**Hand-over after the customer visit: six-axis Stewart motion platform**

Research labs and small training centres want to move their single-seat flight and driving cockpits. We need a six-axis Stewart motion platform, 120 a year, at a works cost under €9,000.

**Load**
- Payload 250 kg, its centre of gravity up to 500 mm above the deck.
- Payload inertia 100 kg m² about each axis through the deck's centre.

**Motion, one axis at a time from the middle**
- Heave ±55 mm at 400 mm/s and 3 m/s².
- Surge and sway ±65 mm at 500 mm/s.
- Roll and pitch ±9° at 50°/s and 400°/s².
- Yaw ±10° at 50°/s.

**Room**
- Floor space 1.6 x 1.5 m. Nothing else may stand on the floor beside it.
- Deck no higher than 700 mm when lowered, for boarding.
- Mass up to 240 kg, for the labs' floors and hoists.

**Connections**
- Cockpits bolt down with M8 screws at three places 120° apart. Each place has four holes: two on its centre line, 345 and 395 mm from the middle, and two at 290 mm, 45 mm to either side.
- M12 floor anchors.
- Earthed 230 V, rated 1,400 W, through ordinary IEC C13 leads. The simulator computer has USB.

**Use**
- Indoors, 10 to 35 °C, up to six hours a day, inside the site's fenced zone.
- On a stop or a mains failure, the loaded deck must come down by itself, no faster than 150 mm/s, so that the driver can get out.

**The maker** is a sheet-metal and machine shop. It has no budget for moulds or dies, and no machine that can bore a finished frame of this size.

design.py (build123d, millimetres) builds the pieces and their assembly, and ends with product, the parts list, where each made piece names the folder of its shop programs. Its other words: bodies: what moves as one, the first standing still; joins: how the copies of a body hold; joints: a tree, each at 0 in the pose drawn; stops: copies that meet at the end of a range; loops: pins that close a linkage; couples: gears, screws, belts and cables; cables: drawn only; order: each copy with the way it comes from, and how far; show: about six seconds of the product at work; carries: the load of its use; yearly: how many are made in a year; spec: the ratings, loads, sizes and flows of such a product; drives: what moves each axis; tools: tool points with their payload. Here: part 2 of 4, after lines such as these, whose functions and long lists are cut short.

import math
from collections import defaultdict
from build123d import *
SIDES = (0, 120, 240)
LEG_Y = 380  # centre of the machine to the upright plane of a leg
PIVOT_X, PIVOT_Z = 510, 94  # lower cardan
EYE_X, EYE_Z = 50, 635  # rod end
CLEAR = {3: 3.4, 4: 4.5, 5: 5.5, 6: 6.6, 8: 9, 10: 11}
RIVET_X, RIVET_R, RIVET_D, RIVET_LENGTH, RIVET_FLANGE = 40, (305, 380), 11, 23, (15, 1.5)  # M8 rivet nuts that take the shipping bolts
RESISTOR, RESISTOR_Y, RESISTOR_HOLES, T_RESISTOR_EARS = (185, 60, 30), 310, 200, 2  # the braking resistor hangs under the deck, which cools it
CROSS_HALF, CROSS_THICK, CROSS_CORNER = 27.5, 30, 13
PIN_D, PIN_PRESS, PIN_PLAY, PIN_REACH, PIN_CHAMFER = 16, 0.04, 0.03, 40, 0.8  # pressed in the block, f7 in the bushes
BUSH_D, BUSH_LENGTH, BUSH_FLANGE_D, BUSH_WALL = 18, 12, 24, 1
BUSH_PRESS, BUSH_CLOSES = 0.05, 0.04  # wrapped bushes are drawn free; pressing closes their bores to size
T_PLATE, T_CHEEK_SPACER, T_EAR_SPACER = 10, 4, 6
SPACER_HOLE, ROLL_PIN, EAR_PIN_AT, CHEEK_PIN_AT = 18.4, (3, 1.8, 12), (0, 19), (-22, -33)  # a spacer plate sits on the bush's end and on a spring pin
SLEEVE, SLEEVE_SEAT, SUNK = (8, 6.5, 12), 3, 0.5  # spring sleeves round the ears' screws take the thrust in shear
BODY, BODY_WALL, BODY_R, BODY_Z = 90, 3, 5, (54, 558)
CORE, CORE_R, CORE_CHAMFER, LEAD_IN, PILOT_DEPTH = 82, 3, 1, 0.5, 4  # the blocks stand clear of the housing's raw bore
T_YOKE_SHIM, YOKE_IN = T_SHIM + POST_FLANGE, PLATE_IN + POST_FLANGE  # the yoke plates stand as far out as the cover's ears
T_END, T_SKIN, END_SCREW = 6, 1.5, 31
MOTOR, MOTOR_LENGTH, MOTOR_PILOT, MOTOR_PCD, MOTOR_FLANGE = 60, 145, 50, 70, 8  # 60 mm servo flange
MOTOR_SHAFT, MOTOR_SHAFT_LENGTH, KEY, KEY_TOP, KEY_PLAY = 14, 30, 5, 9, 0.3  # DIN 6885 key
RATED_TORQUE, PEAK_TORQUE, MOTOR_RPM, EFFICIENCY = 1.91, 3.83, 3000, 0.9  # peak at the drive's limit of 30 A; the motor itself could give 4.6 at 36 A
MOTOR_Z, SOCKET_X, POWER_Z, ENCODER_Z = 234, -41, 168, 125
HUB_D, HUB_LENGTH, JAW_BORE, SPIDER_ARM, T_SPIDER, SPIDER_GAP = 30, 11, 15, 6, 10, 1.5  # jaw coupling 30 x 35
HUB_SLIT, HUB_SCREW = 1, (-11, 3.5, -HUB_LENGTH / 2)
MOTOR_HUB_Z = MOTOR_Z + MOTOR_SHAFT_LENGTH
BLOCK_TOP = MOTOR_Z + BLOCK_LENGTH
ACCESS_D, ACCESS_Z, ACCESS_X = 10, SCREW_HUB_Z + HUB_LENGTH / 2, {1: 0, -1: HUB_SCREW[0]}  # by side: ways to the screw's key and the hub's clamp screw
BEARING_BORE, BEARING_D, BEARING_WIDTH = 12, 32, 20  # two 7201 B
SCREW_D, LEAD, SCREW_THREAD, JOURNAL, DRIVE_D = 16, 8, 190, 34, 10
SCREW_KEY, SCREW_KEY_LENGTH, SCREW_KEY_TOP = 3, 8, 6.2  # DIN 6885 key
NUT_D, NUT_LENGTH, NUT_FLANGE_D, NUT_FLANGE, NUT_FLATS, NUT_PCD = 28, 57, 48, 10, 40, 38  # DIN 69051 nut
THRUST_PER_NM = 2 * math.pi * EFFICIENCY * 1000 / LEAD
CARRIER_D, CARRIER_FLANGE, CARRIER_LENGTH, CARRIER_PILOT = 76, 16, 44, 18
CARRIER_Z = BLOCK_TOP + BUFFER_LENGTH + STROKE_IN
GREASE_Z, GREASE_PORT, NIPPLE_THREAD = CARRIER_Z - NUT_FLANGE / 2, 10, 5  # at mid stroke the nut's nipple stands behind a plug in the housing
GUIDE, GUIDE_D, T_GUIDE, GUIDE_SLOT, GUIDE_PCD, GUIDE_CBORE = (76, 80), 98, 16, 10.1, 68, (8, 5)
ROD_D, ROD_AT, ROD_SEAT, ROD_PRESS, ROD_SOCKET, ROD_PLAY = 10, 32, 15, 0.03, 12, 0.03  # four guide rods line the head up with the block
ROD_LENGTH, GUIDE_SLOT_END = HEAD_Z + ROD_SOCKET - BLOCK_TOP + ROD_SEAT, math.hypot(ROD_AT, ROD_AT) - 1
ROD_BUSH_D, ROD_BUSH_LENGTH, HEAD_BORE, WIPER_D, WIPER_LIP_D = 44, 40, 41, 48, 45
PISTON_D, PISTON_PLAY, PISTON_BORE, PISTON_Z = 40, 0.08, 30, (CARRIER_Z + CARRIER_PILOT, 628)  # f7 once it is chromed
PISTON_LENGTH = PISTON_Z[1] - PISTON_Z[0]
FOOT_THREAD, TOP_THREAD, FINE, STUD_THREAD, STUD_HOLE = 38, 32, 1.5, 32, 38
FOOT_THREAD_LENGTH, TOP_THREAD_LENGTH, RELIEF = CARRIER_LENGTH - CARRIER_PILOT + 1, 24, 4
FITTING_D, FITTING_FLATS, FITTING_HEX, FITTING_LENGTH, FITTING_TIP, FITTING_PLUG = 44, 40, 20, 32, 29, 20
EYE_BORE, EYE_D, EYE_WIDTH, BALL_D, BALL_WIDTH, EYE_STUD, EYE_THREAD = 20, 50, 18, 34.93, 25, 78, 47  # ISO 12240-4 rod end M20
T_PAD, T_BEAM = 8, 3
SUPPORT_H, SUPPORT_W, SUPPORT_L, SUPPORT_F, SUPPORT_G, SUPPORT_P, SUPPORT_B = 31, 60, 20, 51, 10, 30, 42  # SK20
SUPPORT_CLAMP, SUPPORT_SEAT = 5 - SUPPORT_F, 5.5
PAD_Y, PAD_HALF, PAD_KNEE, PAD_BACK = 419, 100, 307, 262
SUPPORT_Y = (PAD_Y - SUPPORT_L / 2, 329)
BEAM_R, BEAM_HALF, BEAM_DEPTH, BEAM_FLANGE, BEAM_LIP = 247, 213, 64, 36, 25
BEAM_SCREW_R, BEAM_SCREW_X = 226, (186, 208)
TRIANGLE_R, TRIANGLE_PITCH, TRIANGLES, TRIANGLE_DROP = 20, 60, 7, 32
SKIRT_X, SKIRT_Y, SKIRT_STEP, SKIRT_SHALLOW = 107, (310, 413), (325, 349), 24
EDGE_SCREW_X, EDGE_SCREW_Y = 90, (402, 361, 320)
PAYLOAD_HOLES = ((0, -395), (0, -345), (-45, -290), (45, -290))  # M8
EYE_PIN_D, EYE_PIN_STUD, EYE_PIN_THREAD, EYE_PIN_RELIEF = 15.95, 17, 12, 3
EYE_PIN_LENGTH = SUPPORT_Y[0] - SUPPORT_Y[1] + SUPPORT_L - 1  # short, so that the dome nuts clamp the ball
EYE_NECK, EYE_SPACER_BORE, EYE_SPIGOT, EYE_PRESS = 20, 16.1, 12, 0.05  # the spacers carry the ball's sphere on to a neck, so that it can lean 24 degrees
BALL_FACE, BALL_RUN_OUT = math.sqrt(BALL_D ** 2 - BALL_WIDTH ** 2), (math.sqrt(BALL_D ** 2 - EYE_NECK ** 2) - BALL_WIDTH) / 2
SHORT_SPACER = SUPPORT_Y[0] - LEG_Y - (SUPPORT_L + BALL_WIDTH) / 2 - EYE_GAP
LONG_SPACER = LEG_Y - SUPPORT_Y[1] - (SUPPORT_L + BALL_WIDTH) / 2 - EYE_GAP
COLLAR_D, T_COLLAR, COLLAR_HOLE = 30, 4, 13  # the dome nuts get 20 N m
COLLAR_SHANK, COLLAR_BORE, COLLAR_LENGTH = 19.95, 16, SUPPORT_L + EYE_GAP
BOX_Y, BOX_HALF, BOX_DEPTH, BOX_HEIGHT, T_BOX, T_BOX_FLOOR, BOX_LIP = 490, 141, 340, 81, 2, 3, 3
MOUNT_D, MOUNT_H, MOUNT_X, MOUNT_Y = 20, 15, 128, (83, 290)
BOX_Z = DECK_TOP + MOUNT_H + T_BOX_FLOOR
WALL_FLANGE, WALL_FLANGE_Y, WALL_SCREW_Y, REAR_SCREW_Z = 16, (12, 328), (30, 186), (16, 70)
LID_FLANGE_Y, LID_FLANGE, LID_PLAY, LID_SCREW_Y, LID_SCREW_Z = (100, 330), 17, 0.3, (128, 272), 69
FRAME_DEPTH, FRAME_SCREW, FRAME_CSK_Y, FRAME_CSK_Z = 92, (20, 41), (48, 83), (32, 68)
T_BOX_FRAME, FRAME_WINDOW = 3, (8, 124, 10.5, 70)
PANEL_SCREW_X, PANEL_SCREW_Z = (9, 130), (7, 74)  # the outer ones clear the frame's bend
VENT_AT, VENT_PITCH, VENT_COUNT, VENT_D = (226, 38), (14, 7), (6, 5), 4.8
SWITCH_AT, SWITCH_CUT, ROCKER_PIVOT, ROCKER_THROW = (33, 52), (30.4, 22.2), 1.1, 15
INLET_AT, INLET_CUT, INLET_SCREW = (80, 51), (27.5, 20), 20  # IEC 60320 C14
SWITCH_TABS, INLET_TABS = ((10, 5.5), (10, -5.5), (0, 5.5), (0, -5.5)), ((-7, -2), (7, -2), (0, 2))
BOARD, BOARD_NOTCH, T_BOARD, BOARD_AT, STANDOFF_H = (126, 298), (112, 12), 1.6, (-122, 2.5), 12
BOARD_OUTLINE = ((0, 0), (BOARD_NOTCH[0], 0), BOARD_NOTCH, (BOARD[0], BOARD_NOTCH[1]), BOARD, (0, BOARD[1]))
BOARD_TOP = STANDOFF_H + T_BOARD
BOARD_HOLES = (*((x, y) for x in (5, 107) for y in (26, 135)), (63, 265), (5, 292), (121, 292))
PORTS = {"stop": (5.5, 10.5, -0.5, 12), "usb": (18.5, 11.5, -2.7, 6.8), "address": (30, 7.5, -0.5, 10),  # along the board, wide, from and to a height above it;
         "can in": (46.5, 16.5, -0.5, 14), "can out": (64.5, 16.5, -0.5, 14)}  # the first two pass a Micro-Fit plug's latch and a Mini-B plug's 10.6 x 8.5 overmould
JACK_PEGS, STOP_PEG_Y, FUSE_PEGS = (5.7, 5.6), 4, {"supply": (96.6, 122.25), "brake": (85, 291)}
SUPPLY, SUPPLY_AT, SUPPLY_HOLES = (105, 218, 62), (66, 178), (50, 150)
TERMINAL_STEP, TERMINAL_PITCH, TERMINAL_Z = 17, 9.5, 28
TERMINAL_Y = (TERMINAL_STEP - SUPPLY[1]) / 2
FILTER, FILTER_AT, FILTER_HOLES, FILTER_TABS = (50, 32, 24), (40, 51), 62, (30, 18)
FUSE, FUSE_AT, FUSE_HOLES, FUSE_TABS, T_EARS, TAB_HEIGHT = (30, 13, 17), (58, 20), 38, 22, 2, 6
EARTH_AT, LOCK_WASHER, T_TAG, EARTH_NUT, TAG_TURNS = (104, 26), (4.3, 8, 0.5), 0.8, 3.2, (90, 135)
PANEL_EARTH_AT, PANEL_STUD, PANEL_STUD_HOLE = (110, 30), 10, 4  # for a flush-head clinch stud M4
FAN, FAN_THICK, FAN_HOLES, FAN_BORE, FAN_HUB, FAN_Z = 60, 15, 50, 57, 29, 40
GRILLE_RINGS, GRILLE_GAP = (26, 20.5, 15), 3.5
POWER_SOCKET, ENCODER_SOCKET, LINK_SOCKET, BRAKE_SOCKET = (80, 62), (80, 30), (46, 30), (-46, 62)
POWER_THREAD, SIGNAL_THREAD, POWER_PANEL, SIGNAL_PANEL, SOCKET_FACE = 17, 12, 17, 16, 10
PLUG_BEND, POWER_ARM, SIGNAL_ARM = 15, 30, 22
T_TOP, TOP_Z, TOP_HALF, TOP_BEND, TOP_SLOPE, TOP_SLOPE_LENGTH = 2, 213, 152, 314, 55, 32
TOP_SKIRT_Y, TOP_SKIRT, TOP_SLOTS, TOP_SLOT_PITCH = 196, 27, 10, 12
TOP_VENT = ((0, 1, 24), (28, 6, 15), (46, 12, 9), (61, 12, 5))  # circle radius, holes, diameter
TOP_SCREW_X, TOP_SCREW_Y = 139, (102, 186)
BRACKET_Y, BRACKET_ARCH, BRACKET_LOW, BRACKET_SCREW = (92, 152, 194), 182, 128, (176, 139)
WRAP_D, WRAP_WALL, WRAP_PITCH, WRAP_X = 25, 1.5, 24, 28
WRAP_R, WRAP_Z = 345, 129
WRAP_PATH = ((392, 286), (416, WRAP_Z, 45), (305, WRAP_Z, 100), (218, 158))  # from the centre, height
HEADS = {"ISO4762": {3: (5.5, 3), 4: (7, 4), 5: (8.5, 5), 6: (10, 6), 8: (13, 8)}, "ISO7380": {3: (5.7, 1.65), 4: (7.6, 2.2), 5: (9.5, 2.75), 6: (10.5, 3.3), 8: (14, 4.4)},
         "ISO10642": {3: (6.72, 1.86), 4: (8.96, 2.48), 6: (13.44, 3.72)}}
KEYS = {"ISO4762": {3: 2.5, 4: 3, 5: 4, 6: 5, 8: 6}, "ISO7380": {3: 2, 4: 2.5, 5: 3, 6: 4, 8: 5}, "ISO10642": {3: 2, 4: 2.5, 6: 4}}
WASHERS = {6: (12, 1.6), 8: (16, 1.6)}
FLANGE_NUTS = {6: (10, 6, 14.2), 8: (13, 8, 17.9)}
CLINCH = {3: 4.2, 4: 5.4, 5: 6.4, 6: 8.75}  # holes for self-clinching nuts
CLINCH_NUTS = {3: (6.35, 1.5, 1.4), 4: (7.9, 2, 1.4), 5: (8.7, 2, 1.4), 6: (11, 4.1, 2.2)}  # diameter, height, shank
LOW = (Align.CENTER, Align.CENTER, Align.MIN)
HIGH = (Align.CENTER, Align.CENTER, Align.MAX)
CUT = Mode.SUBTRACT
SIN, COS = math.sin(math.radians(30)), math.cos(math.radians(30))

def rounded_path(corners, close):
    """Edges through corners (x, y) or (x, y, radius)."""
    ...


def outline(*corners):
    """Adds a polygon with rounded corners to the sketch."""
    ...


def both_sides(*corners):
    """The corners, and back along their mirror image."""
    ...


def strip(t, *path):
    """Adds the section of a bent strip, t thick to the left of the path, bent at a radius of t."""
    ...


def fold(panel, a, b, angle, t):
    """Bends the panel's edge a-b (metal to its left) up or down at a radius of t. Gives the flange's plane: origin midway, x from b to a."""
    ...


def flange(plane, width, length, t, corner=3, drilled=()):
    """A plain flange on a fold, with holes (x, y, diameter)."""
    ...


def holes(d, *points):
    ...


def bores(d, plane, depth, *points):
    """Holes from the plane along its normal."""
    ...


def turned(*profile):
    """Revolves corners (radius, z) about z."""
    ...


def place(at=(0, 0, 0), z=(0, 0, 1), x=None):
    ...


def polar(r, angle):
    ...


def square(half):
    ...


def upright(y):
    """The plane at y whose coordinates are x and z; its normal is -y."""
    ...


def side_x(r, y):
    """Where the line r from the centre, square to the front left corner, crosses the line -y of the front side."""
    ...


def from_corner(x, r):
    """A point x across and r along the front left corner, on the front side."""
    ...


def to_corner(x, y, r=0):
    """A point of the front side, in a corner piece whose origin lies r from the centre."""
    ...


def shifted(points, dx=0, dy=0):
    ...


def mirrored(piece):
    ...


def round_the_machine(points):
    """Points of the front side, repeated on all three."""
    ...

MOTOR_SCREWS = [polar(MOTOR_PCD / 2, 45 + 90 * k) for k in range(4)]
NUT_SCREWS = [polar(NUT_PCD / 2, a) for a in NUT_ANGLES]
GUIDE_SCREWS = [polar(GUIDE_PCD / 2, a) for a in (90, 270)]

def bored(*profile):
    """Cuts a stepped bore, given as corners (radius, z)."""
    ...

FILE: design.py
def make_piston():
    r, foot, top, end = (PISTON_D - PISTON_PLAY) / 2, FOOT_THREAD / 2, TOP_THREAD / 2, PISTON_LENGTH
    neck, floor = FOOT_THREAD_LENGTH - RELIEF, PISTON_LENGTH - TOP_THREAD_LENGTH
    with BuildPart() as piston:
        turned((PISTON_BORE / 2, 0), (foot - 1, 0), (foot, 1), (foot, neck), (foot - 1.1, neck), (foot - 1.1, FOOT_THREAD_LENGTH), (r, FOOT_THREAD_LENGTH),
               (r, end - 1), (r - 0.4, end), (top + LEAD_IN, end), (top, end - LEAD_IN), (top, floor + RELIEF), (top + 0.3, floor + RELIEF), (top + 0.3, floor), (PISTON_BORE / 2, floor))
    return piston.part


def make_rod_fitting():
    r, core = TOP_THREAD / 2, (EYE_BORE - FINE) / 2
    with BuildPart() as fitting:
        turned((0, -FITTING_PLUG), (r - 1, -FITTING_PLUG), (r, 1 - FITTING_PLUG), (r, -RELIEF), (r - 1.1, -RELIEF), (r - 1.1, 0), (FITTING_D / 2, 0),
               (FITTING_D / 2, FITTING_HEX), (FITTING_TIP / 2, FITTING_LENGTH), (EYE_BORE / 2, FITTING_LENGTH), (EYE_BORE / 2, FITTING_LENGTH - STUD_THREAD),
               (core, FITTING_LENGTH - STUD_THREAD), (core, FITTING_LENGTH - STUD_HOLE), (0, FITTING_LENGTH - STUD_HOLE - core * math.tan(math.radians(20))))
        with BuildSketch():
            Circle(FITTING_D)
            RegularPolygon(FITTING_FLATS / 2, 6, major_radius=False, mode=CUT)
        extrude(amount=FITTING_LENGTH, mode=CUT)
    return fitting.part


# ---------------------------------------------------------------- top frame
BEAM_SCREWS = both_sides(*(from_corner(x, BEAM_SCREW_R) for x in BEAM_SCREW_X))
EDGE_SCREWS = both_sides(*((EDGE_SCREW_X, -y) for y in EDGE_SCREW_Y))
SUPPORT_SCREWS = both_sides(*((EYE_X + x, -y) for x in (-SUPPORT_B / 2, SUPPORT_B / 2) for y in SUPPORT_Y))
PAD_SCREWS = BEAM_SCREWS + EDGE_SCREWS + SUPPORT_SCREWS


def on_pad(points):
    """The corner plates have their origin in the middle of the outer edge."""
    return shifted(points, 0, PAD_Y)


def pad_face():
    wing = PAD_HALF + (PAD_KNEE - PAD_BACK) * SIN / COS
    outline(*on_pad(both_sides((PAD_HALF, -PAD_Y, 3), (PAD_HALF, -PAD_KNEE), (wing, -PAD_BACK, 3))))


def make_pad():
    with BuildPart() as pad:
        with BuildSketch():
            pad_face()
            holes(CLEAR[8], *on_pad(PAYLOAD_HOLES))
        extrude(amount=T_PAD)
        with Locations(*((x, y, T_PAD) for x, y in on_pad(PAD_SCREWS))):
            CounterSinkHole(CLEAR[6] / 2, HEADS["ISO10642"][6][0] / 2, counter_sink_angle=90)
    return pad.part


def make_lower_plate():
    with BuildPart() as plate:
        with BuildSketch():
            pad_face()
            holes(CLEAR[6], *on_pad(PAD_SCREWS))
            holes(8, *on_pad(PAYLOAD_HOLES))
        extrude(amount=T_PAD)
    return plate.part


def make_corner_sheet():
    t, flat, edge = T_BEAM, SKIRT_X - 2 * T_BEAM, BEAM_R - BEAM_FLANGE - 0.5
    near, far = PAD_Y - SKIRT_Y[1], PAD_Y - SKIRT_Y[0]
    with BuildPart() as sheet:
        with BuildSketch():
            outline(*on_pad(both_sides((flat, -PAD_Y), (flat, -PAD_KNEE - 0.5), (-side_x(edge, PAD_KNEE + 0.5), -PAD_KNEE - 0.5), (-side_x(edge, PAD_BACK), -PAD_BACK))))
            holes(CLEAR[6], *on_pad(EDGE_SCREWS + SUPPORT_SCREWS))
            holes(CLEAR[8], *on_pad(PAYLOAD_HOLES))
        extrude(amount=t)
        middle, deep, shallow = sum(SKIRT_Y) / 2, BEAM_DEPTH - 2 * t, SKIRT_SHALLOW - 2 * t
        corners = ((SKIRT_Y[0], 0, 0), (SKIRT_Y[1], 0, 0), (SKIRT_Y[1], shallow - 7, 0), (SKIRT_Y[1] - 7, shallow, 0), (SKIRT_STEP[1], shallow, 3), (SKIRT_STEP[0], deep, 3), (SKIRT_Y[0], deep, 3))
        for side, a, b in ((1, (flat, near), (flat, far)), (-1, (-flat, far), (-flat, near))):
            skirt = fold(Plane.XY, a, b, -90, t)
            with BuildSketch(skirt):
                outline(*((side * (y - middle), drop, r) for y, drop, r in corners))
            extrude(amount=t, dir=skirt.z_dir)
    return sheet.part


def make_beam():
    """Its origin is the middle of the upper outer edge."""
    t, local = T_BEAM, lambda x, y: to_corner(x, y, BEAM_R)
    with BuildPart() as beam:
        with BuildSketch(Plane.YZ):
            strip(t, (3 * t, 0), (0, 0), (0, -BEAM_DEPTH), (BEAM_LIP, -BEAM_DEPTH))
        extrude(amount=BEAM_HALF, both=True)
        with BuildSketch(Plane.XY.offset(-t)):
            outline(*both_sides((BEAM_HALF, 2 * t), (BEAM_HALF, 2 * t + 1), local(side_x(BEAM_R - 4 * t, PAD_KNEE), -PAD_KNEE), (*local(side_x(BEAM_R - BEAM_FLANGE, PAD_KNEE), -PAD_KNEE), 2)))
            holes(CLEAR[6], *both_sides(*((x, BEAM_R - BEAM_SCREW_R) for x in BEAM_SCREW_X)))
        extrude(amount=t)
        with BuildSketch(upright(t)):
            for k in range(-(TRIANGLES // 2), TRIANGLES // 2 + 1):
                way = -1 if k % 2 else 1
                outline(*shifted([(*polar(TRIANGLE_R, way * 90 + 120 * i), 3) for i in range(3)], k * TRIANGLE_PITCH, -TRIANGLE_DROP - way * 3.5))
        extrude(amount=t, mode=CUT)
    return beam.part


def make_eye_pin():
    half, r, stud = EYE_PIN_LENGTH / 2, EYE_PIN_D / 2, EYE_PIN_THREAD / 2
    end = [(0, half + EYE_PIN_STUD), (stud - 1.2, half + EYE_PIN_STUD), (stud, half + EYE_PIN_STUD - 1.2), (stud, half + EYE_PIN_RELIEF), (stud - 1.2, half + EYE_PIN_RELIEF), (stud - 1.2, half), (r - 0.6, half), (r, half - 0.6)]
    with BuildPart() as pin:
        turned(*end, *((x, -z) for x, z in reversed(end)))
    return pin.part


def tube(d, bore, length):
    with BuildPart() as part:
        Cylinder(d / 2, length, align=LOW)
        Hole(bore / 2)
    return part.part


def eye_spacer(length):
    """Its origin lies in the ball's face, into which its spigot is pressed."""
    spigot, neck, bore, c = (EYE_BORE + EYE_PRESS) / 2, EYE_NECK / 2, EYE_SPACER_BORE / 2, LEAD_IN
    with BuildPart() as spacer:
        with BuildSketch(Plane.XZ):
            with BuildLine():
                Polyline((neck, BALL_RUN_OUT), (neck, length - c), (neck - c, length), (bore + c, length), (bore, length - c), (bore, c - EYE_SPIGOT), (bore + c, -EYE_SPIGOT),
                         (spigot - c, -EYE_SPIGOT), (spigot, c - EYE_SPIGOT), (spigot, 0), (BALL_FACE / 2, 0))
                RadiusArc((BALL_FACE / 2, 0), (neck, BALL_RUN_OUT), -BALL_D / 2)
            make_face()
        revolve(axis=Axis.Z)
    return spacer.part


def make_short_spacer():
    return eye_spacer(SHORT_SPACER)


def make_long_spacer():
    return eye_spacer(LONG_SPACER)


def make_pin_collar():
    """It carries the eye pin in a shaft support, and passes the dome nut's clamp on to the spacer. Its origin lies under the flange."""
    shank, bore, end, c = COLLAR_SHANK / 2, COLLAR_BORE / 2, -COLLAR_LENGTH, LEAD_IN
    with BuildPart() as collar:
        turned((COLLAR_HOLE / 2, 0), (bore, 0), (bore, end + c), (bore + c, end), (shank - c, end), (shank, end + c), (shank, 0),
               (COLLAR_D / 2, 0), (COLLAR_D / 2, T_COLLAR - c), (COLLAR_D / 2 - c, T_COLLAR), (COLLAR_HOLE / 2, T_COLLAR))
    return collar.part


# ---------------------------------------------------------------- drive box
def grid(at, pitch):
    return [(at[0] + i * pitch[0] / 2, at[1] + j * pitch[1] / 2) for i in (-1, 1) for j in (-1, 1)]


BOX_MOUNTS = both_sides(*((MOUNT_X, y) for y in MOUNT_Y))
WALL_SCREWS = both_sides(*((MOUNT_X, y) for y in WALL_SCREW_Y))
STANDOFFS = shifted(BOARD_HOLES, *BOARD_AT)
SUPPLY_SCREWS = grid(SUPPLY_AT, SUPPLY_HOLES)
FILTER_SCREWS = shifted(both_sides((FILTER_HOLES / 2, 0)), *FILTER_AT)
FUSE_SCREWS = shifted(both_sides((FUSE_HOLES / 2, 0)), *FUSE_AT)
FLOOR_NUTS = WALL_SCREWS + FILTER_SCREWS
REAR_SCREWS = [(MOUNT_X, z) for z in REAR_SCREW_Z]
FAN_SCREWS = grid((0, FAN_Z), (FAN_HOLES, FAN_HOLES))
PANEL_SCREWS = [(x, z) for x in PANEL_SCREW_X for z in PANEL_SCREW_Z]
FRAME_CSK = [(y, z) for y in FRAME_CSK_Y for z in FRAME_CSK_Z]
INLET_SCREWS = shifted(both_sides((INLET_SCREW, 0)), *INLET_AT)
LID_SCREWS = [(y, LID_SCREW_Z) for y in LID_SCREW_Y]
COVER_FIXING = (BOX_Y - BRACKET_SCREW[0], BRACKET_SCREW[1] - BOX_Z)


def make_box_floor():
    with BuildPart() as floor:
        with BuildSketch():
            with Locations((0, BOX_DEPTH / 2)):
                RectangleRounded(2 * (BOX_HALF + BOX_LIP), BOX_DEPTH + 2 * BOX_LIP, 4)
            holes(CLEAR[6], *BOX_MOUNTS)
            holes(CLEAR[4], *SUPPLY_SCREWS)
            holes(CLINCH[4], *FLOOR_NUTS)
            holes(4, EARTH_AT)
            holes(3, *STANDOFFS, *FUSE_SCREWS)
        extrude(amount=-T_BOX_FLOOR)
    return floor.part


def make_box_side_right():
    """Its origin lies on the box's floor, in the outer face at the front edge."""
    t, (front, back), end = T_BOX, WALL_FLANGE_Y, BOX_DEPTH - 3 * T_BOX
    side = Plane.YZ.offset(-t)
    with BuildPart() as wall:
        with BuildSketch(side):
            outline((0, 2 * t), (end, 2 * t), (end, BOX_HEIGHT), (0, BOX_HEIGHT))
            holes(CLEAR[4], FRAME_SCREW, *LID_SCREWS)
            holes(CLINCH[4], COVER_FIXING)
            columns, rows = VENT_COUNT
            holes(VENT_D, *((VENT_AT[0] + (i - (columns - 1 + j % 2) / 2) * VENT_PITCH[0], VENT_AT[1] + (j - rows // 2) * VENT_PITCH[1]) for j in range(rows) for i in range(columns + j % 2)))
        extrude(amount=t)
        foot, middle = fold(side, (front, 2 * t), (back, 2 * t), -90, t), (front + back) / 2
        flange(foot, back - front, WALL_FLANGE, t, 3, [(middle - y, BOX_HALF - 2 * t - MOUNT_X, d) for ys, d in ((MOUNT_Y, CLEAR[6]), (WALL_SCREW_Y, CLEAR[4])) for y in ys])
        post, middle = fold(side, (end, 2 * t), (end, BOX_HEIGHT), -90, t), (2 * t + BOX_HEIGHT) / 2
        flange(post, BOX_HEIGHT - 2 * t, WALL_FLANGE, t, 3, [(middle - z, BOX_HALF - 2 * t - MOUNT_X, CLINCH[4]) for _, z in REAR_SCREWS])
        with Locations(*(place((0, y, z), (1, 0, 0)) for y, z in FRAME_CSK)):
            CounterSinkHole(CLEAR[3] / 2, HEADS["ISO10642"][3][0] / 2, t, counter_sink_angle=90)
    return wall.part


def make_box_side_left():
    return mirrored(make_box_side_right())

def make_box_rear():
    with BuildPart() as rear:
        with BuildSketch():
            outline(*both_sides((BOX_HALF - T_BOX, 0, 1), (BOX_HALF - T_BOX, BOX_HEIGHT, 1)))
            with Locations((0, FAN_Z)):  # grille of the fan
                for r in GRILLE_RINGS:
                    Circle(r + GRILLE_GAP / 2, mode=CUT)
                    Circle(r - GRILLE_GAP / 2)
                for angle in (-45, 45):
                    Rectangle(FAN, 4, rotation=angle)
            holes(CLINCH[4], *FAN_SCREWS)
            holes(CLEAR[4], *both_sides(*REAR_SCREWS))
            holes(POWER_PANEL + 0.2, *both_sides(POWER_SOCKET), BRAKE_SOCKET)
            holes(SIGNAL_PANEL + 0.2, *both_sides(ENCODER_SOCKET, LINK_SOCKET))
        extrude(amount=T_BOX)
    return rear.part


def make_box_frame():
    t, (x0, x1, z0, z1), half = T_BOX_FRAME, FRAME_WINDOW, BOX_HALF - T_BOX
    side, start = Plane.YZ.offset(half - t), T_BOX + 3 * t
    with BuildPart() as frame:
        with BuildSketch():
            strip(t, (0, T_BOX), (half, T_BOX), (half, start))
        extrude(amount=BOX_HEIGHT)
        with BuildSketch(side):
            outline((start, 3 * T_BOX), (FRAME_DEPTH, 3 * T_BOX, 3), (FRAME_DEPTH, BOX_HEIGHT, 3), (start, BOX_HEIGHT))
            holes(4, FRAME_SCREW)
            holes(3, *FRAME_CSK)
        extrude(amount=t)
        with BuildSketch(upright(T_BOX + t)):
            outline((x0, z0, 3), (x1, z0, 3), (x1, z1, 3), (x0, z1, 3))
            with Locations(*PANEL_SCREWS):
                Circle(2)
        extrude(amount=t, mode=CUT)
        mirror(about=Plane.YZ)
    return frame.part


def panel_face(side):
    x0, x1 = side * 0.25, side * (BOX_HALF - T_BOX - 0.25)
    outline((x0, 0.25, 1), (x1, 0.25, 1), (x1, BOX_HEIGHT - 0.25, 1), (x0, BOX_HEIGHT - 0.25, 1))
    holes(CLEAR[4], *((side * x, z) for x, z in PANEL_SCREWS))


def make_signal_panel():
    with BuildPart() as panel:
        with BuildSketch():
            panel_face(-1)
            for x, width, low, high in PORTS.values():
                with Locations((BOARD_AT[0] + x, BOARD_TOP + low)):
                    Rectangle(width, high - low, align=(Align.CENTER, Align.MIN), mode=CUT)
        extrude(amount=-T_BOX)
    return panel.part


def make_mains_panel():
    with BuildPart() as panel:
        with BuildSketch():
            panel_face(1)
            with Locations(SWITCH_AT):
                Rectangle(*SWITCH_CUT, mode=CUT)
            with Locations(INLET_AT):
                RectangleRounded(*INLET_CUT, 2, mode=CUT)
            holes(CLINCH[3], *INLET_SCREWS)
            holes(PANEL_STUD_HOLE, PANEL_EARTH_AT)
        extrude(amount=-T_BOX)
    return panel.part


def make_box_lid():
    t, (front, back) = T_BOX, LID_FLANGE_Y
    flat, middle, wide = BOX_HALF - 3 * t - LID_PLAY, (front + back) / 2, BOX_HALF + BOX_LIP
    with BuildPart() as lid:
        with BuildSketch():
            outline(*both_sides((wide, -BOX_LIP, 4), (wide, front - t, 2), (flat - t, front - t), (flat - t, front), (flat, front), (flat, back), (flat - t, back),
                                (flat - t, back + t), (wide, back + t, 2), (wide, BOX_DEPTH + BOX_LIP, 4)))
        extrude(amount=t)
        for side, a, b in ((1, (flat, front), (flat, back)), (-1, (-flat, back), (-flat, front))):
            flange(fold(Plane.XY, a, b, -90, t), back - front, LID_FLANGE, t, 3, [(side * (middle - y), BOX_HEIGHT - t - z, CLINCH[4]) for y, z in LID_SCREWS])
    return lid.part


def make_drive_board():
    with BuildPart() as board:
        with BuildSketch():
            outline(*BOARD_OUTLINE)
            holes(3.2, *BOARD_HOLES, *((PORTS[port][0] + x, JACK_PEGS[1]) for port in ("can in", "can out") for x in (-JACK_PEGS[0], JACK_PEGS[0])))
            holes(3, (PORTS["stop"][0], STOP_PEG_Y))
            holes(2.4, *FUSE_PEGS.values())
        extrude(amount=T_BOARD)
    return board.part


# ---------------------------------------------------------------- centre cover
TOP_SCREWS = both_sides(*((TOP_SCREW_X, -y) for y in TOP_SCREW_Y))


def make_centre_cover():
    t, flat = T_TOP, TOP_HALF - 2 * T_TOP
    end, depth, half = TOP_BEND - t, TOP_SKIRT, (TOP_BEND - 2 * T_TOP - TOP_SKIRT_Y) / 2
    with BuildPart() as cover:
        with BuildSketch():
            notch = (-TOP_HALF, -TOP_HALF * SIN / COS)
            arm = both_sides((-TOP_HALF, t - TOP_SKIRT_Y), (t - flat, t - TOP_SKIRT_Y), (t - flat, -TOP_SKIRT_Y), (-flat, -TOP_SKIRT_Y), (-flat, -end))
            outline(*round_the_machine([notch, *arm]))
            holes(CLEAR[5], *round_the_machine(TOP_SCREWS))
            for r, count, d in TOP_VENT:
                holes(d, *(polar(r, 360 / count * (k + 0.5 * (d < 6))) for k in range(count)))
        extrude(amount=t)
        for a in SIDES:
            top = Plane(Rot(0, 0, a))
            flange(fold(top, (-flat, -end), (flat, -end), -TOP_SLOPE, t), 2 * flat, TOP_SLOPE_LENGTH, t)
            for side, p, q in ((1, (flat, t - end), (flat, -TOP_SKIRT_Y)), (-1, (-flat, -TOP_SKIRT_Y), (-flat, t - end))):
                skirt = fold(top, p, q, -90, t)
                with BuildSketch(skirt):
                    outline(*((side * x, y, r) for x, y, r in ((-half, 0, 0), (half, 0, 0), (half + depth / math.tan(math.radians(TOP_SLOPE)), depth, 3), (-half, depth, 3))))
                    with Locations(*((side * (11 + k * TOP_SLOT_PITCH - half), depth / 2) for k in range(TOP_SLOTS))):
                        SlotOverall(18, 4.5, rotation=-side * 60, mode=CUT)
                extrude(amount=t, dir=skirt.z_dir)
    return cover.part


def make_cover_bracket_left():
    """Its origin lies in the outer face, at the height of the cover's underside and abreast of the machine's centre."""
    t, top, (near, arch, far) = T_TOP, TOP_Z - T_TOP, BRACKET_Y
    with BuildPart() as bracket:
        with BuildSketch(Plane.YZ):
            outline((-near, -2 * t), (-far, -2 * t), (-far, BRACKET_LOW - top, 5), (-arch - 10, BRACKET_LOW - top, 5), (-arch, BRACKET_ARCH - top, 12), (-near, BRACKET_ARCH - top, 3))
            holes(CLEAR[4], (-BRACKET_SCREW[0], BRACKET_SCREW[1] - top))
        extrude(amount=t)
        shelf = fold(Plane.YZ, (-near, -2 * t), (-far, -2 * t), 90, t)
        flange(shelf, far - near, 17, t, 3, [((near + far) / 2 - y, TOP_HALF - 2 * t - TOP_SCREW_X, CLINCH[5]) for y in TOP_SCREW_Y])
    return bracket.part


def make_cover_bracket_right():
    return mirrored(make_cover_bracket_left())


# ---------------------------------------------------------------- bought parts
def hexagon(flats, z0, z1, mode=Mode.ADD):
    with BuildSketch(Plane.XY.offset(z0)) as section:
        RegularPolygon(flats / 2, 6, major_radius=False)
    extrude(section.sketch, amount=z1 - z0, mode=mode)


def make_screw(standard, d, length, washer=False):
    """The origin is the middle of the face that bears on the work, or of a countersunk head's top."""
    r, (big, lift) = d / 2, WASHERS[d] if washer else (0, 0)
    tip, key = [(0, lift - length), (r - 0.1 * d, lift - length), (r, lift - length + 0.1 * d)], KEYS[standard][d]
    head, high = HEADS[standard][d]
    with BuildPart() as screw:
        if standard == "ISO4762":
            collar = [(big / 2, 0), (big / 2, lift)] if washer else []
            top = lift + high
            turned(*tip, (r, 0), *collar, (head / 2, lift), (head / 2, top - 0.1 * d), (head / 2 - 0.1 * d, top), (0, top))
        elif standard == "ISO7380":
            top = high
            turned(*tip, (r, 0), (head / 2, 0), (head / 2, 0.2 * high), (0.36 * head, top, 0.6 * high), (0, top))
        else:
            top = 0
            turned(*tip, (r, -high), (head / 2, 0), (0, 0))
        hexagon(key, top - 0.6 * key, top, CUT)
    return screw.part


def make_flange_nut(d):
    flats, high, rim = FLANGE_NUTS[d]
    with BuildPart() as nut:
        Cylinder(rim / 2, 1.2, align=LOW)
        hexagon(flats, 1.2, high)
        Hole(d / 2)
    return nut.part


def make_nut(d, flats, high, collar=0):
    with BuildPart() as nut:
        hexagon(flats, 0, high)
        if collar:
            Cylinder(flats / 2 - 0.4, high + collar, align=LOW)
        Hole(d / 2)
    return nut.part


def make_toothed_nut():
    """Its captive washer bites, so that it needs no spanner beside a shaft support's post."""
    with BuildPart() as nut:
        Cylinder(11 / 2, 1.3, align=LOW)  # without the teeth
        hexagon(10, 1.3, 6.5)
        Hole(6 / 2)
    return nut.part


def make_clinch_stud():
    """The origin lies in the sheet's outer face."""
    with BuildPart() as stud:
        Cylinder(PANEL_STUD_HOLE / 2 + 0.015, T_BOX, align=LOW)  # without its flush head
        Cylinder(4 / 2, PANEL_STUD, align=LOW)
    return stud.part


def make_clinch_nut(size):
    """The origin is the middle of the shoulder that seats on the sheet."""
    d, high, shank = CLINCH_NUTS[size]
    with BuildPart() as nut:
        Cylinder(d / 2, high, align=LOW)
        Cylinder(CLINCH[size] / 2 + 0.015, shank, align=HIGH)  # without its knurl and undercut
        Hole(size / 2)
    return nut.part


def make_rivet_nut():
    """The origin is the middle of the flange's seat."""
    with BuildPart() as nut:
        Cylinder(RIVET_FLANGE[0] / 2, RIVET_FLANGE[1], align=LOW)
        Cylinder(RIVET_D / 2, RIVET_LENGTH, align=HIGH)  # without the upset collar
        with Locations((0, 0, RIVET_FLANGE[1])):
            Hole(8 / 2, RIVET_LENGTH)
    return nut.part


def make_dome_nut():
    with BuildPart() as nut:
        hexagon(18, 0, 9.6)
        turned((0, 9.6), (8.5, 9.6), (8.5, 24, 8.4), (0, 24))
        Cylinder(EYE_PIN_THREAD / 2, 14.4, align=LOW, mode=CUT)
    return nut.part


def make_standoff(d, flats, high, stud, depth):
    with BuildPart() as standoff:
        hexagon(flats, 0, high)
        Cylinder(d / 2, stud, align=HIGH)
        with Locations((0, 0, high)):
            Hole(d / 2, depth)
    return standoff.part


def make_rubber_mount():
    with BuildPart() as mount:
        Cylinder(MOUNT_D / 2, MOUNT_H, align=LOW)
        Cylinder(3, 10, align=HIGH)
        with Locations((0, 0, MOUNT_H)):
            Hole(3, 6)
    return mount.part


def make_guide_rod():
    with BuildPart() as rod:
        Cylinder(ROD_D / 2, ROD_LENGTH, align=LOW)
        chamfer(rod.edges().filter_by(GeomType.CIRCLE), 1)
    return rod.part


def make_spring_pin(d, bore, length):
    """The origin is its outer end."""
    r = d / 2 + 0.015
    with BuildPart() as pin:
        turned((bore / 2, 0), (r, 0), (r, 1 - length), (r - 0.25, -length), (bore / 2, -length))  # without its slit
    return pin.part


def make_grease_nipple():
    with BuildPart() as nipple:
        hexagon(7, 0, 3)
        Cylinder(6 / 2, NIPPLE_THREAD, align=HIGH)
        bored((0.8, -NIPPLE_THREAD), (0.8, 1.5), (2.8, 3))
    return nipple.part


def make_grease_plug():
    """The origin lies in the wall's outer face."""
    r, t = GREASE_PORT / 2, BODY_WALL
    with BuildPart() as plug:
        turned((0, 1.5), (r + 1.5, 1.5, 1), (r + 1.5, 0), (r, 0), (r, -t), (r + 0.5, -t), (r - 0.4, -t - 2), (r - 1.2, -t - 2), (r - 1.2, 0), (0, 0))
    return plug.part


def make_cardan_bush():
    r, seat = (PIN_D + BUSH_CLOSES) / 2, (BUSH_D + BUSH_PRESS) / 2
    with BuildPart() as bush:
        turned((r, BUSH_WALL - BUSH_LENGTH), (seat - 0.3, BUSH_WALL - BUSH_LENGTH), (seat, BUSH_WALL - BUSH_LENGTH + 0.6), (seat, 0),
               (BUSH_FLANGE_D / 2, 0), (BUSH_FLANGE_D / 2, BUSH_WALL - 0.03), (r, BUSH_WALL - 0.03))
    return bush.part


def make_wiper():
    r = PISTON_D / 2
    with BuildPart() as wiper:
        turned((r + 0.6, 0), (WIPER_D / 2, 0), (WIPER_D / 2, T_END), (r + 2.2, T_END), (r + 0.8, T_END + 3), (r - 0.3, T_END + 3), (r + 0.6, T_END - 1))
    return wiper.part


def make_motor_case():
    """The origin is the middle of the flange's face."""
    with BuildPart() as case:
        with BuildSketch():
            RectangleRounded(MOTOR, MOTOR, 5)
            holes(CLEAR[5], *MOTOR_SCREWS)
        extrude(amount=-MOTOR_FLANGE)
        with BuildSketch(Plane.XY.offset(-MOTOR_FLANGE)):
            RectangleRounded(MOTOR, MOTOR, 5)
            with Locations(*square(MOTOR / 2)):
                RectangleRounded(22, 22, 5, mode=CUT)
        extrude(amount=MOTOR_FLANGE - MOTOR_LENGTH)
        Cylinder(MOTOR_PILOT / 2, 3, align=LOW)
        for z, d in ((POWER_Z, POWER_THREAD), (ENCODER_Z, SIGNAL_PANEL)):
            with Locations(place((SOCKET_X, 0, z - MOTOR_Z), (-1, 0, 0))):
                Cylinder(d / 2, -SOCKET_X - MOTOR / 2, align=HIGH)
        with Locations(place((SOCKET_X, 0, ENCODER_Z - MOTOR_Z), (-1, 0, 0))):
            Hole(SIGNAL_THREAD / 2, 9)
        with Locations((0, 0, 3)):
            Hole(MOTOR_SHAFT / 2 + 0.03, 93.05)
    return case.part


def make_motor_shaft():
    with BuildPart() as shaft:
        turned((0, -90), (MOTOR_SHAFT / 2, -90), (MOTOR_SHAFT / 2, MOTOR_SHAFT_LENGTH - 0.5), (MOTOR_SHAFT / 2 - 0.5, MOTOR_SHAFT_LENGTH), (0, MOTOR_SHAFT_LENGTH))
        with Locations((0, 0, MOTOR_SHAFT_LENGTH - 2)):
            Box(KEY, KEY_TOP, 18, align=(Align.CENTER, Align.MAX, Align.MAX))
    return shaft.part


def coupling_hub(bore, key, key_top):
    """The two jaws stand on z = 0; the body hangs below, slit toward -x and keyed toward -y."""
    x, seat, z = HUB_SCREW
    with BuildPart() as hub:
        Cylinder(HUB_D / 2, HUB_LENGTH, align=HIGH)
        Hole(bore / 2)
        Box(key, key_top + KEY_PLAY, HUB_LENGTH, align=(Align.CENTER, Align.MAX, Align.MAX), mode=CUT)
        Box(HUB_D, HUB_SLIT, HUB_LENGTH, align=(Align.MAX, Align.CENTER, Align.MAX), mode=CUT)
        for d, y, depth in ((6, HUB_D, HUB_D - seat), (CLEAR[3], seat, seat), (3, 0, HUB_D)):  # for the clamp screw
            bores(d, upright(y), depth, (x, z))
        with BuildSketch() as quarters:
            Circle(HUB_D / 2)
            Circle(JAW_BORE / 2, mode=CUT)
            for angle in (0, 90):
                Rectangle(HUB_D, SPIDER_ARM, rotation=angle, mode=CUT)
        extrude([f for f in quarters.faces() if f.center().X * f.center().Y > 0], amount=T_SPIDER + SPIDER_GAP, dir=(0, 0, 1))
    return hub.part


def make_motor_hub():
    return coupling_hub(MOTOR_SHAFT, KEY, KEY_TOP)


def make_screw_hub():
    return coupling_hub(DRIVE_D, SCREW_KEY, SCREW_KEY_TOP)


def make_coupling_cross():
    with BuildPart() as spider:
        with BuildSketch():
            Circle(JAW_BORE / 2 - 0.5)
            for angle in (0, 90):
                Rectangle(HUB_D - 1, SPIDER_ARM, rotation=angle)  # without the crowns that preload its arms
        extrude(amount=T_SPIDER)
    return spider.part


def make_screw_key():
    with BuildPart() as key:
        with BuildSketch():
            SlotOverall(SCREW_KEY_LENGTH, SCREW_KEY, rotation=90)
        extrude(amount=-SCREW_KEY)
    return key.part


def make_ball_screw():
    """The origin is the shoulder that seats on the bearings."""
    end, r = -JOURNAL - HUB_LENGTH, SCREW_D / 2
    with BuildPart() as screw:
        turned((0, end), (DRIVE_D / 2 - 0.5, end), (DRIVE_D / 2, end + 0.5), (DRIVE_D / 2, -JOURNAL), (BEARING_BORE / 2, -JOURNAL), (BEARING_BORE / 2, 0),
               (r, 0), (r, SCREW_THREAD - 1), (r - 1, SCREW_THREAD), (0, SCREW_THREAD))
        with BuildSketch(upright(SCREW_KEY_TOP)):
            with Locations((0, ACCESS_Z - BLOCK_TOP)):
                SlotOverall(SCREW_KEY_LENGTH, SCREW_KEY - 0.02, rotation=90)  # P9
        extrude(amount=SCREW_KEY, mode=CUT)
    return screw.part


def make_ball_nut():
    with BuildPart() as nut:
        with BuildSketch():
            Circle(NUT_FLANGE_D / 2)
            Rectangle(NUT_FLATS, NUT_FLANGE_D, mode=Mode.INTERSECT)
            holes(CLEAR[5], *NUT_SCREWS)
        extrude(amount=-NUT_FLANGE)
        Cylinder(NUT_D / 2, NUT_LENGTH - NUT_FLANGE, align=LOW)
        chamfer(nut.edges().sort_by(Axis.Z)[-1], 0.8)
        Hole(SCREW_D / 2 + 0.05)
        for d, depth in ((6, NIPPLE_THREAD + 2), (2, NUT_FLATS / 2)):  # grease way
            bores(d, Plane.YZ.offset(-NUT_FLATS / 2), depth, (0, -NUT_FLANGE / 2))
    return nut.part


def make_bearing_outer():
    with BuildPart() as ring:
        r, w = BEARING_D / 2, BEARING_WIDTH
        turned((r - 3, 0), (r, 0), (r, w), (r - 3, w), (r - 3, w - 0.6), (9.03, w - 0.6), (9.03, 0.6), (r - 3, 0.6))
    return ring.part


def make_bearing_inner():
    return tube(18, BEARING_BORE, BEARING_WIDTH)


def make_rod_bush():
    return tube(ROD_BUSH_D + BUSH_PRESS, PISTON_D + BUSH_CLOSES, ROD_BUSH_LENGTH)


def make_washer(bore, d, thick):
    return tube(d, bore, thick)


def make_lock_nut():
    with BuildPart() as nut:
        hexagon(19, -8, -1)
        Cylinder(8.5, 1, align=HIGH)
        Hole(BEARING_BORE / 2)
    return nut.part


def make_rod_end_body():
    r = EYE_BORE / 2
    with BuildPart() as body:
        with Locations(Rot(0, 90, 0)):
            Cylinder(EYE_D / 2, EYE_WIDTH)
        fillet(body.edges().filter_by(GeomType.CIRCLE), 2.5)
        turned((0, -EYE_D / 2 + 4), (r - 1.5, -EYE_D / 2 + 4), (r + 0.5, -EYE_D / 2 - 2), (r, EYE_THREAD - EYE_STUD), (r, FINE - EYE_STUD), (r - 1, -EYE_STUD), (0, -EYE_STUD))
        Sphere(BALL_D / 2 + 0.03, rotation=(0, 90, 0), mode=CUT)
    return body.part


def make_rod_end_ball():
    with BuildPart() as ball:
        Sphere(BALL_D / 2)
        Box(BALL_D, BALL_D, BALL_WIDTH, mode=Mode.INTERSECT)
        Hole(EYE_BORE / 2)
        chamfer([e for e in ball.edges().filter_by(GeomType.CIRCLE) if abs(e.radius - EYE_BORE / 2) < 1e-6], LEAD_IN)
    return ball.part


def make_shaft_support():
    """Hangs from z = 0, with its bore along y."""
    w, p = SUPPORT_W / 2, SUPPORT_P / 2
    with BuildPart() as support:
        with BuildSketch(Plane.XZ):
            outline(*both_sides((w, 0), (w, -SUPPORT_G), (p, -SUPPORT_G), (p, -SUPPORT_F, 1)))
            holes(EYE_BORE, (0, -SUPPORT_H))
            with Locations((0, -SUPPORT_H)):
                Rectangle(1.5, SUPPORT_F, align=(Align.CENTER, Align.MAX), mode=CUT)
        extrude(amount=SUPPORT_L / 2, both=True)
        bores(CLEAR[6], Plane.XY.offset(-SUPPORT_G), SUPPORT_G, *both_sides((SUPPORT_B / 2, 0)))
        for d, x, depth in ((9, -p, SUPPORT_SEAT), (CLEAR[5], -p, p), (5, 0, p)):  # for the clamp screw
            bores(d, Plane.YZ.offset(x), depth, (0, SUPPORT_CLAMP))
    return support.part


def make_supply():
    """The terminals face -y."""
    w, length, h = SUPPLY
    with BuildPart() as supply:
        Box(w, length, 1.5, align=LOW)
        with Locations((0, TERMINAL_STEP / 2, 0)):
            Box(w, length - TERMINAL_STEP, h, align=LOW)
        with Locations((0, TERMINAL_Y + 1, 0)):
            Box(9 * TERMINAL_PITCH + 1.5, TERMINAL_STEP - 2, TERMINAL_Z, align=LOW)
            with GridLocations(TERMINAL_PITCH, 0, 10, 1):
                Box(1.5, TERMINAL_STEP - 2, TERMINAL_Z + 8, align=LOW)
        with Locations((0, length / 2 - 40, h)):
            Hole(28, 1)
        with Locations((0, -30, h)):
            with GridLocations(12, 0, 7, 1):
                Box(5, 100, 2, mode=CUT)
        bores(4, Plane.XY, 6, *grid((0, 0), SUPPLY_HOLES))
    return supply.part


def make_mains_filter():
    with BuildPart() as part:
        with BuildSketch():
            RectangleRounded(FILTER_HOLES + 10, 14, 5)
            holes(CLEAR[4], *both_sides((FILTER_HOLES / 2, 0)))
        extrude(amount=1)
        Box(*FILTER, align=LOW)
        with Locations(*((x, y, FILTER[2]) for x, y in grid((0, 0), FILTER_TABS))):
            Box(6.3, 0.8, 8, align=LOW)
    return part.part


def make_brake_resistor():
    with BuildPart() as part:
        with BuildSketch():
            RectangleRounded(RESISTOR_HOLES + 15, RESISTOR[1] - 20, 3)
            holes(CLEAR[5], *both_sides((RESISTOR_HOLES / 2, 0)))
        extrude(amount=T_RESISTOR_EARS)
        Box(*RESISTOR, align=LOW)
        chamfer(part.edges().filter_by(Axis.X).group_by(Axis.Z)[-1], 5)
    return part.part


def make_fuse_holder():
    with BuildPart() as holder:
        with BuildSketch():
            RectangleRounded(FUSE_HOLES + 8, FUSE[1], 2)
            holes(CLEAR[3], *both_sides((FUSE_HOLES / 2, 0)))
        extrude(amount=T_EARS)
        Box(*FUSE, align=LOW)
        with Locations((0, 0, FUSE[2])):
            with GridLocations(FUSE_TABS, 0, 2, 1):
                Box(0.8, 6.3, TAB_HEIGHT, align=LOW)
    return holder.part


def make_fan_frame():
    with BuildPart() as frame:
        with BuildSketch():
            RectangleRounded(FAN, FAN, 4)
            holes(FAN_BORE, (0, 0))
            holes(4.3, *square(FAN_HOLES / 2))
        extrude(amount=FAN_THICK)
        Cylinder(FAN_HUB / 2, 2.4, align=LOW)
        for angle in (0, 90):
            Box(FAN - 1, 3, 2.4, rotation=(0, 0, angle), align=LOW)
        Cylinder(1.5, 12, align=LOW)
    return frame.part


def make_fan_rotor():
    with BuildPart() as rotor:
        with Locations((0, 0, 2.5)):
            Cylinder(FAN_HUB / 2, FAN_THICK - 3, align=LOW)
            Cylinder(1.53, 9.55, align=LOW, mode=CUT)
        with Locations(*(Rot(0, 0, 360 / 7 * k) * Pos(20, 0, 8.5) * Rot(40, 0, 0) for k in range(7))):
            Box(14, 14, 1)
    return rotor.part


def make_switch_housing():
    length, width = SWITCH_CUT
    with BuildPart() as housing:
        Box(32, 25, 2.2, align=LOW)
        Box(length - 0.3, width - 0.3, 17, align=HIGH)
        with BuildSketch(Plane.XZ):  # snap wedges
            for side in (-1, 1):
                outline(*((side * (length / 2 + x), z) for x, z in ((-0.2, -T_BOX), (0.5, -T_BOX), (-0.2, -11))))
        extrude(amount=5, both=True)
        with Locations((0, 0, -5.7)):
            Box(length - 2.3, width - 1.7, 10, align=LOW, mode=CUT)
        with Locations(place((0, 0, ROCKER_PIVOT), (0, 1, 0))):
            Cylinder(0.65, width - 0.8, mode=CUT)
        with Locations(*((x, y, -17) for x, y in SWITCH_TABS)):
            Box(0.8, 6.3, 9, align=HIGH)
    return housing.part


def make_switch_rocker():
    r = SWITCH_CUT[0] / 2 - 1.5
    with BuildPart() as rocker:
        with BuildSketch(Plane.XZ):
            outline((-r, 1.4), (0, 1.4), (r - 1, 5), (r, 0), (r, -2), (-r, -2))
        extrude(amount=SWITCH_CUT[1] / 2 - 1, both=True)
        with Locations(Rot(90, 0, 0)):
            Cylinder(0.6, SWITCH_CUT[1] - 0.9)
    return rocker.part


def make_mains_inlet():
    with BuildPart() as inlet:
        with BuildSketch():
            outline(*both_sides((15.5, -12, 3), (28, 0, 5), (15.5, 12, 3)))
        extrude(amount=3)
        with BuildSketch():
            RectangleRounded(INLET_CUT[0] - 0.4, INLET_CUT[1] - 0.4, 2)
        extrude(amount=-16)
        with BuildSketch(Plane.XY.offset(3)):
            outline(*both_sides((12.2, -8.2, 2), (12.2, 3.5), (7.5, 8.2)))
            with Locations(*INLET_TABS):
                Rectangle(2, 4, mode=CUT)
        extrude(amount=-17, mode=CUT)
        with Locations(*((x, y, -16) for x, y in INLET_TABS)):
            Box(0.8, 6.3, 8, align=HIGH)
        bores(CLEAR[3], Plane.XY, 3, *both_sides((INLET_SCREW, 0)))
    return inlet.part


def make_socket(thread, mate=0):
    """Fitted from inside: the flange seats on z = 0."""
    with BuildPart() as socket:
        Cylinder(thread / 2, SOCKET_FACE + (0 if mate else 4), align=LOW)
        Cylinder(thread / 2 + 2, 3, align=HIGH)
        Cylinder(thread / 2 - 2, 11, align=HIGH)
        if mate:
            with Locations((0, 0, SOCKET_FACE)):
                Hole(mate / 2, 9)
    return socket.part


def angled_plug(ring, body, arm):
    """Mates at z = 0; the cable leaves along x."""
    Cylinder(ring / 2, 5, align=LOW)
    Cylinder(body / 2, PLUG_BEND + body / 2, align=LOW)
    with Locations(place((0, 0, PLUG_BEND), (1, 0, 0))):
        Cylinder(body / 2 - 1, arm, align=LOW)


def make_power_plug():
    with BuildPart() as plug:
        angled_plug(22, 18, POWER_ARM)
        Cylinder(11, 8, align=HIGH)
        Cylinder(POWER_THREAD / 2, 8, align=HIGH, mode=CUT)
    return plug.part


def make_signal_plug():
    with BuildPart() as plug:
        angled_plug(17, 15, SIGNAL_ARM)
        Cylinder(SIGNAL_THREAD / 2, 8, align=HIGH)
    return plug.part


def make_loop_plug():
    with BuildPart() as plug:
        turned((0, -8), (SIGNAL_THREAD / 2, -8), (SIGNAL_THREAD / 2, 0), (8.5, 0), (8.5, 5), (7.5, 5), (7.5, 30, 3), (0, 30))
    return plug.part


def make_ring_terminal():
    with BuildPart() as tag:
        with BuildSketch():
            Circle(4.2)
            Rectangle(10, 4, align=(Align.MIN, Align.CENTER))
            holes(4.3, (0, 0))
        extrude(amount=T_TAG)
        with Locations(place((8, 0, 2.6), (1, 0, 0))):
            Cylinder(2.5, 10, align=LOW)
    return tag.part


def wrap_path():
    """The middle of a cable wrap, with the machine's centre toward +x."""
    return rounded_path([(WRAP_R - r, z, *bend) for r, z, *bend in WRAP_PATH], False)


def make_spiral_wrap():
    path = wrap_path()
    with BuildPart() as wrap:
        with BuildSketch(Plane(path @ 0, z_dir=path % 0)):
            Circle(WRAP_D / 2)
            Circle(WRAP_D / 2 - WRAP_WALL, mode=CUT)
        sweep(path=path)
        turns = int(path.length / WRAP_PITCH)
        for k in range(1, turns):  # the gaps between the turns
            with Locations(Plane(path @ (k / turns), (0, 0, 1), path % (k / turns)).location * Rot(0, 24, 0) * Pos(0, 5.5, 0)):
                Box(WRAP_D + 10, WRAP_D + 5, 3.5, mode=CUT)
    return wrap.part


# ---------------------------------------------------------------- assembly
PLACES, BODIES, JOINS, ORDER = defaultdict(list), defaultdict(list, base=[]), [], []
JOINTS, LOOPS, COUPLES, DRIVES, STOPS, CABLES = [], [], [], [], [], []
UP, DOWN, FRONT, BACK, LEFT, RIGHT = (0, 0, 1), (0, 0, -1), (0, -1, 0), (0, 1, 0), (-1, 0, 0), (1, 0, 0)
HANDS = (1, -1)  # a side's left leg, then its right
LEGS = [(side, hand) for side in SIDES for hand in HANDS]


def xyz(vector):
    return [round(c, 5) + 0 for c in vector]

class Bench:
    """Steps of assembly, with their places and ways given in one frame."""

    def __init__(self, frame, body="base", steps=None):
        self.frame, self.body, self.steps = frame, body, [] if steps is None else steps

    def at(self, frame, body=None):
        return Bench(self.frame * frame, body or self.body, self.steps)

    def point(self, point):
        return xyz((self.frame * Pos(*point)).position)

    def way(self, way):
        return xyz(((self.frame * Pos(*way)).position - self.frame.position).normalized())

    def copy(self, name, at, body=None):
        PLACES[name].append(self.frame * at)
        BODIES[body or self.body].append(f"{name}-{len(PLACES[name])}")
        return BODIES[body or self.body][-1]

    def step(self, copies, way, travel):
        """Travel is a distance along the way, or a list of moves from the place outward."""
        if not self.steps:
            self.steps.append({"put": copies})
        elif isinstance(travel, list):
            self.steps.append({"put": copies, "path": [xyz(Vector(*self.way(move)) * Vector(*move).length) for move in travel]})
        else:
            self.steps.append({"put": copies, "from": self.way(way), "travel": travel})

    def put(self, name, at, way=UP, travel=30, body=None):
        copy = self.copy(name, at, body)
        self.step([copy], way, travel)
        return copy

    def unit(self, fixed, moving, way=UP, travel=30):
        """The two parts of a bought unit, each as name, place and body."""
        copies = [self.copy(*fixed), self.copy(*moving)]
        self.step(copies, way, travel)
        return copies

    def drive(self, name, places, travel=30):
        """Screws, nuts and the like, which come in along their own axes."""
        rows = defaultdict(list)
        for at in places:
            rows[tuple(xyz(Plane(at).z_dir))].append(self.copy(name, at))
        for way, copies in rows.items():
            self.step(copies, way, travel)
        return [copy for copies in rows.values() for copy in copies]

    def bolt(self, screw, nut, places, grip, travel=20):
        self.drive(screw, places, 45)
        self.drive(nut, [at * place((0, 0, -grip), DOWN) for at in places], travel)

    def take(self, group, name, way=UP, travel=30):
        ORDER.insert(sum("group" in step for step in ORDER), {"group": name, "steps": group.steps})
        self.step([f"@{name}"], way, travel)

    def clinch(self, name, at, size, nuts, way=UP, travel=30):
        """A sheet piece, with its clinch nuts pressed in beforehand."""
        group = Bench(self.frame, self.body)
        sheet = group.put(name, at)
        JOINS.extend([nut, sheet, "press"] for nut in group.drive(f"Clinch nut M{size}", nuts, 8))
        self.take(group, f"{sheet} with nuts", way, travel)
        return sheet

    def joint(self, name, kind, on, moves, at, axis, **more):
        JOINTS.append({"name": name, "type": kind, "on": on, "moves": moves, "at": self.point(at), "axis": self.way(axis), **more})

    def through(self, *points, body=None):
        """Points of a cable, each a place and a direction."""
        return [[body or self.body, self.point(point), self.way(way)] for point, way in points]


def lift(z):
    return Pos(0, 0, z)


def from_above(z, points):
    return [Pos(x, y, z) for x, y in points]


def from_below(z, points):
    return [place((x, y, z), DOWN) for x, y in points]


def on_face(y, way, points, hand=1):
    """Places (x, z) on an upright face at y that looks the given way."""
    return [place((hand * x, y, z), way) for x, z in points]


def on_flanks(half, points):
    """Places (y, z) on the two faces at x = -half and half."""
    return [place((side * half, y, z), (side, 0, 0)) for side in (-1, 1) for y, z in points]


def on_edge(hand, x, y, z):
    """A flat piece that stands along the side, turned round for the right leg."""
    return place((hand * x, y, z), (0, -hand, 0), (hand, 0, 0))


def handed(name, hand):
    return f"{name} {'left' if hand > 0 else 'right'}"


def leg_frame(hand):
    return place((-hand * PIVOT_X, -LEG_Y, PIVOT_Z), (hand * (PIVOT_X - EYE_X), 0, EYE_Z - PIVOT_Z), FRONT)


def encoder_turn(hand):
    """The encoder's plug is turned so that its cable passes beside the power plug."""
    return Vector(0, *polar(1, 90 - 30 * hand))


def build_ram(frame, n):
    ram = Bench(frame, f"piston {n}")
    screw, nut = ram.unit(("Ball screw", lift(BLOCK_TOP), f"rotor {n}"), ("Ball nut", lift(CARRIER_Z)))
    ram.drive("Grease nipple", [place((-NUT_FLATS / 2, 0, GREASE_Z), LEFT)])
    carrier = ram.put("Nut carrier", lift(CARRIER_Z), UP, 130)
    ram.drive("Cap screw M5x20", from_below(CARRIER_Z - NUT_FLANGE, NUT_SCREWS), 140)
    shoe = CARRIER_Z + CARRIER_FLANGE
    ram.put("Guide shoe", lift(shoe), UP, 110)
    ram.drive("Cap screw M4x20", from_above(shoe + T_GUIDE - GUIDE_CBORE[1], GUIDE_SCREWS), 120)
    buffer = ram.put("Buffer", lift(shoe + T_GUIDE), UP, 90)
    ram.put("Piston", lift(PISTON_Z[0]), UP, 110)
    JOINS.append([buffer, carrier, "press"])
    COUPLES.append({"follows": f"rotor {n}", "drive": f"leg {n}", "ratio": -360 / LEAD, "between": [screw, nut], "unit": True})
    return ram, screw, carrier, buffer


def clamp_hub(bench, hub, at, shaft):
    bench.drive("Cap screw M3x10", [at * place(HUB_SCREW, BACK)], 55)
    JOINS.append([hub, shaft, "clamp"])


def build_motor(frame, n):
    motor, at = Bench(frame, f"rotor {n}"), lift(MOTOR_HUB_Z)
    pair = motor.unit(("Motor case", lift(MOTOR_Z), f"barrel {n}"), ("Motor shaft", lift(MOTOR_Z)))
    hub, _ = motor.unit(("Motor hub", at), ("Coupling cross", at * lift(SPIDER_GAP)), UP, 25)
    clamp_hub(motor, hub, at, pair[1])
    DRIVES.append({"joint": f"leg {n}", "by": pair, "rated": round(RATED_TORQUE * THRUST_PER_NM), "peak": round(PEAK_TORQUE * THRUST_PER_NM), "speed": MOTOR_RPM * LEAD / 60})
    return motor


def pin_spacer(bench, plate, spacer, at):
    """The spring pin that keeps a spacer plate on its bearing plate."""
    pin, = bench.drive("Spacer pin", [at * lift(-SUNK)], 20)
    JOINS.extend([pin, piece, "press"] for piece in (plate, spacer))


def build_cardan(frame, n):
    cardan = Bench(frame, f"cross {n}")
    block = cardan.put("Cross block", Location())
    pins = [cardan.put("Long pin", place(z=RIGHT), RIGHT, 75)]
    pins += cardan.drive("Short pin", [place((0, s * PIN_D / 2, 0), (0, s, 0)) for s in (-1, 1)])
    JOINS.extend([pin, block, "press"] for pin in pins)
    for name, ways in (("Pin shim", (LEFT, RIGHT)), ("Yoke shim", (FRONT, BACK))):
        cardan.drive(name, [place(tuple(Vector(way) * CROSS_HALF), way) for way in ways], 15)
    plates = {}
    for s in (-1, 1):
        yoke, out = Bench(frame, f"barrel {n}"), place((0, s * (YOKE_IN + T_PLATE), 0), (0, s, 0))
        plates[s] = yoke.put("Yoke plate", out * lift(-T_PLATE / 2))
        JOINS.append([*yoke.drive("Cardan bush", [place((0, s * YOKE_IN, 0), (0, -s, 0))], 15), plates[s], "press"])
        pin_spacer(yoke, plates[s], yoke.put("Ear spacer", out * lift(T_EAR_SPACER / 2), (0, s, 0), 10), out * Pos(*EAR_PIN_AT, T_EAR_SPACER))
        cardan.take(yoke, f"yoke {n}{'ab'[s > 0]}", (0, s, 0), 15)
    return cardan, plates
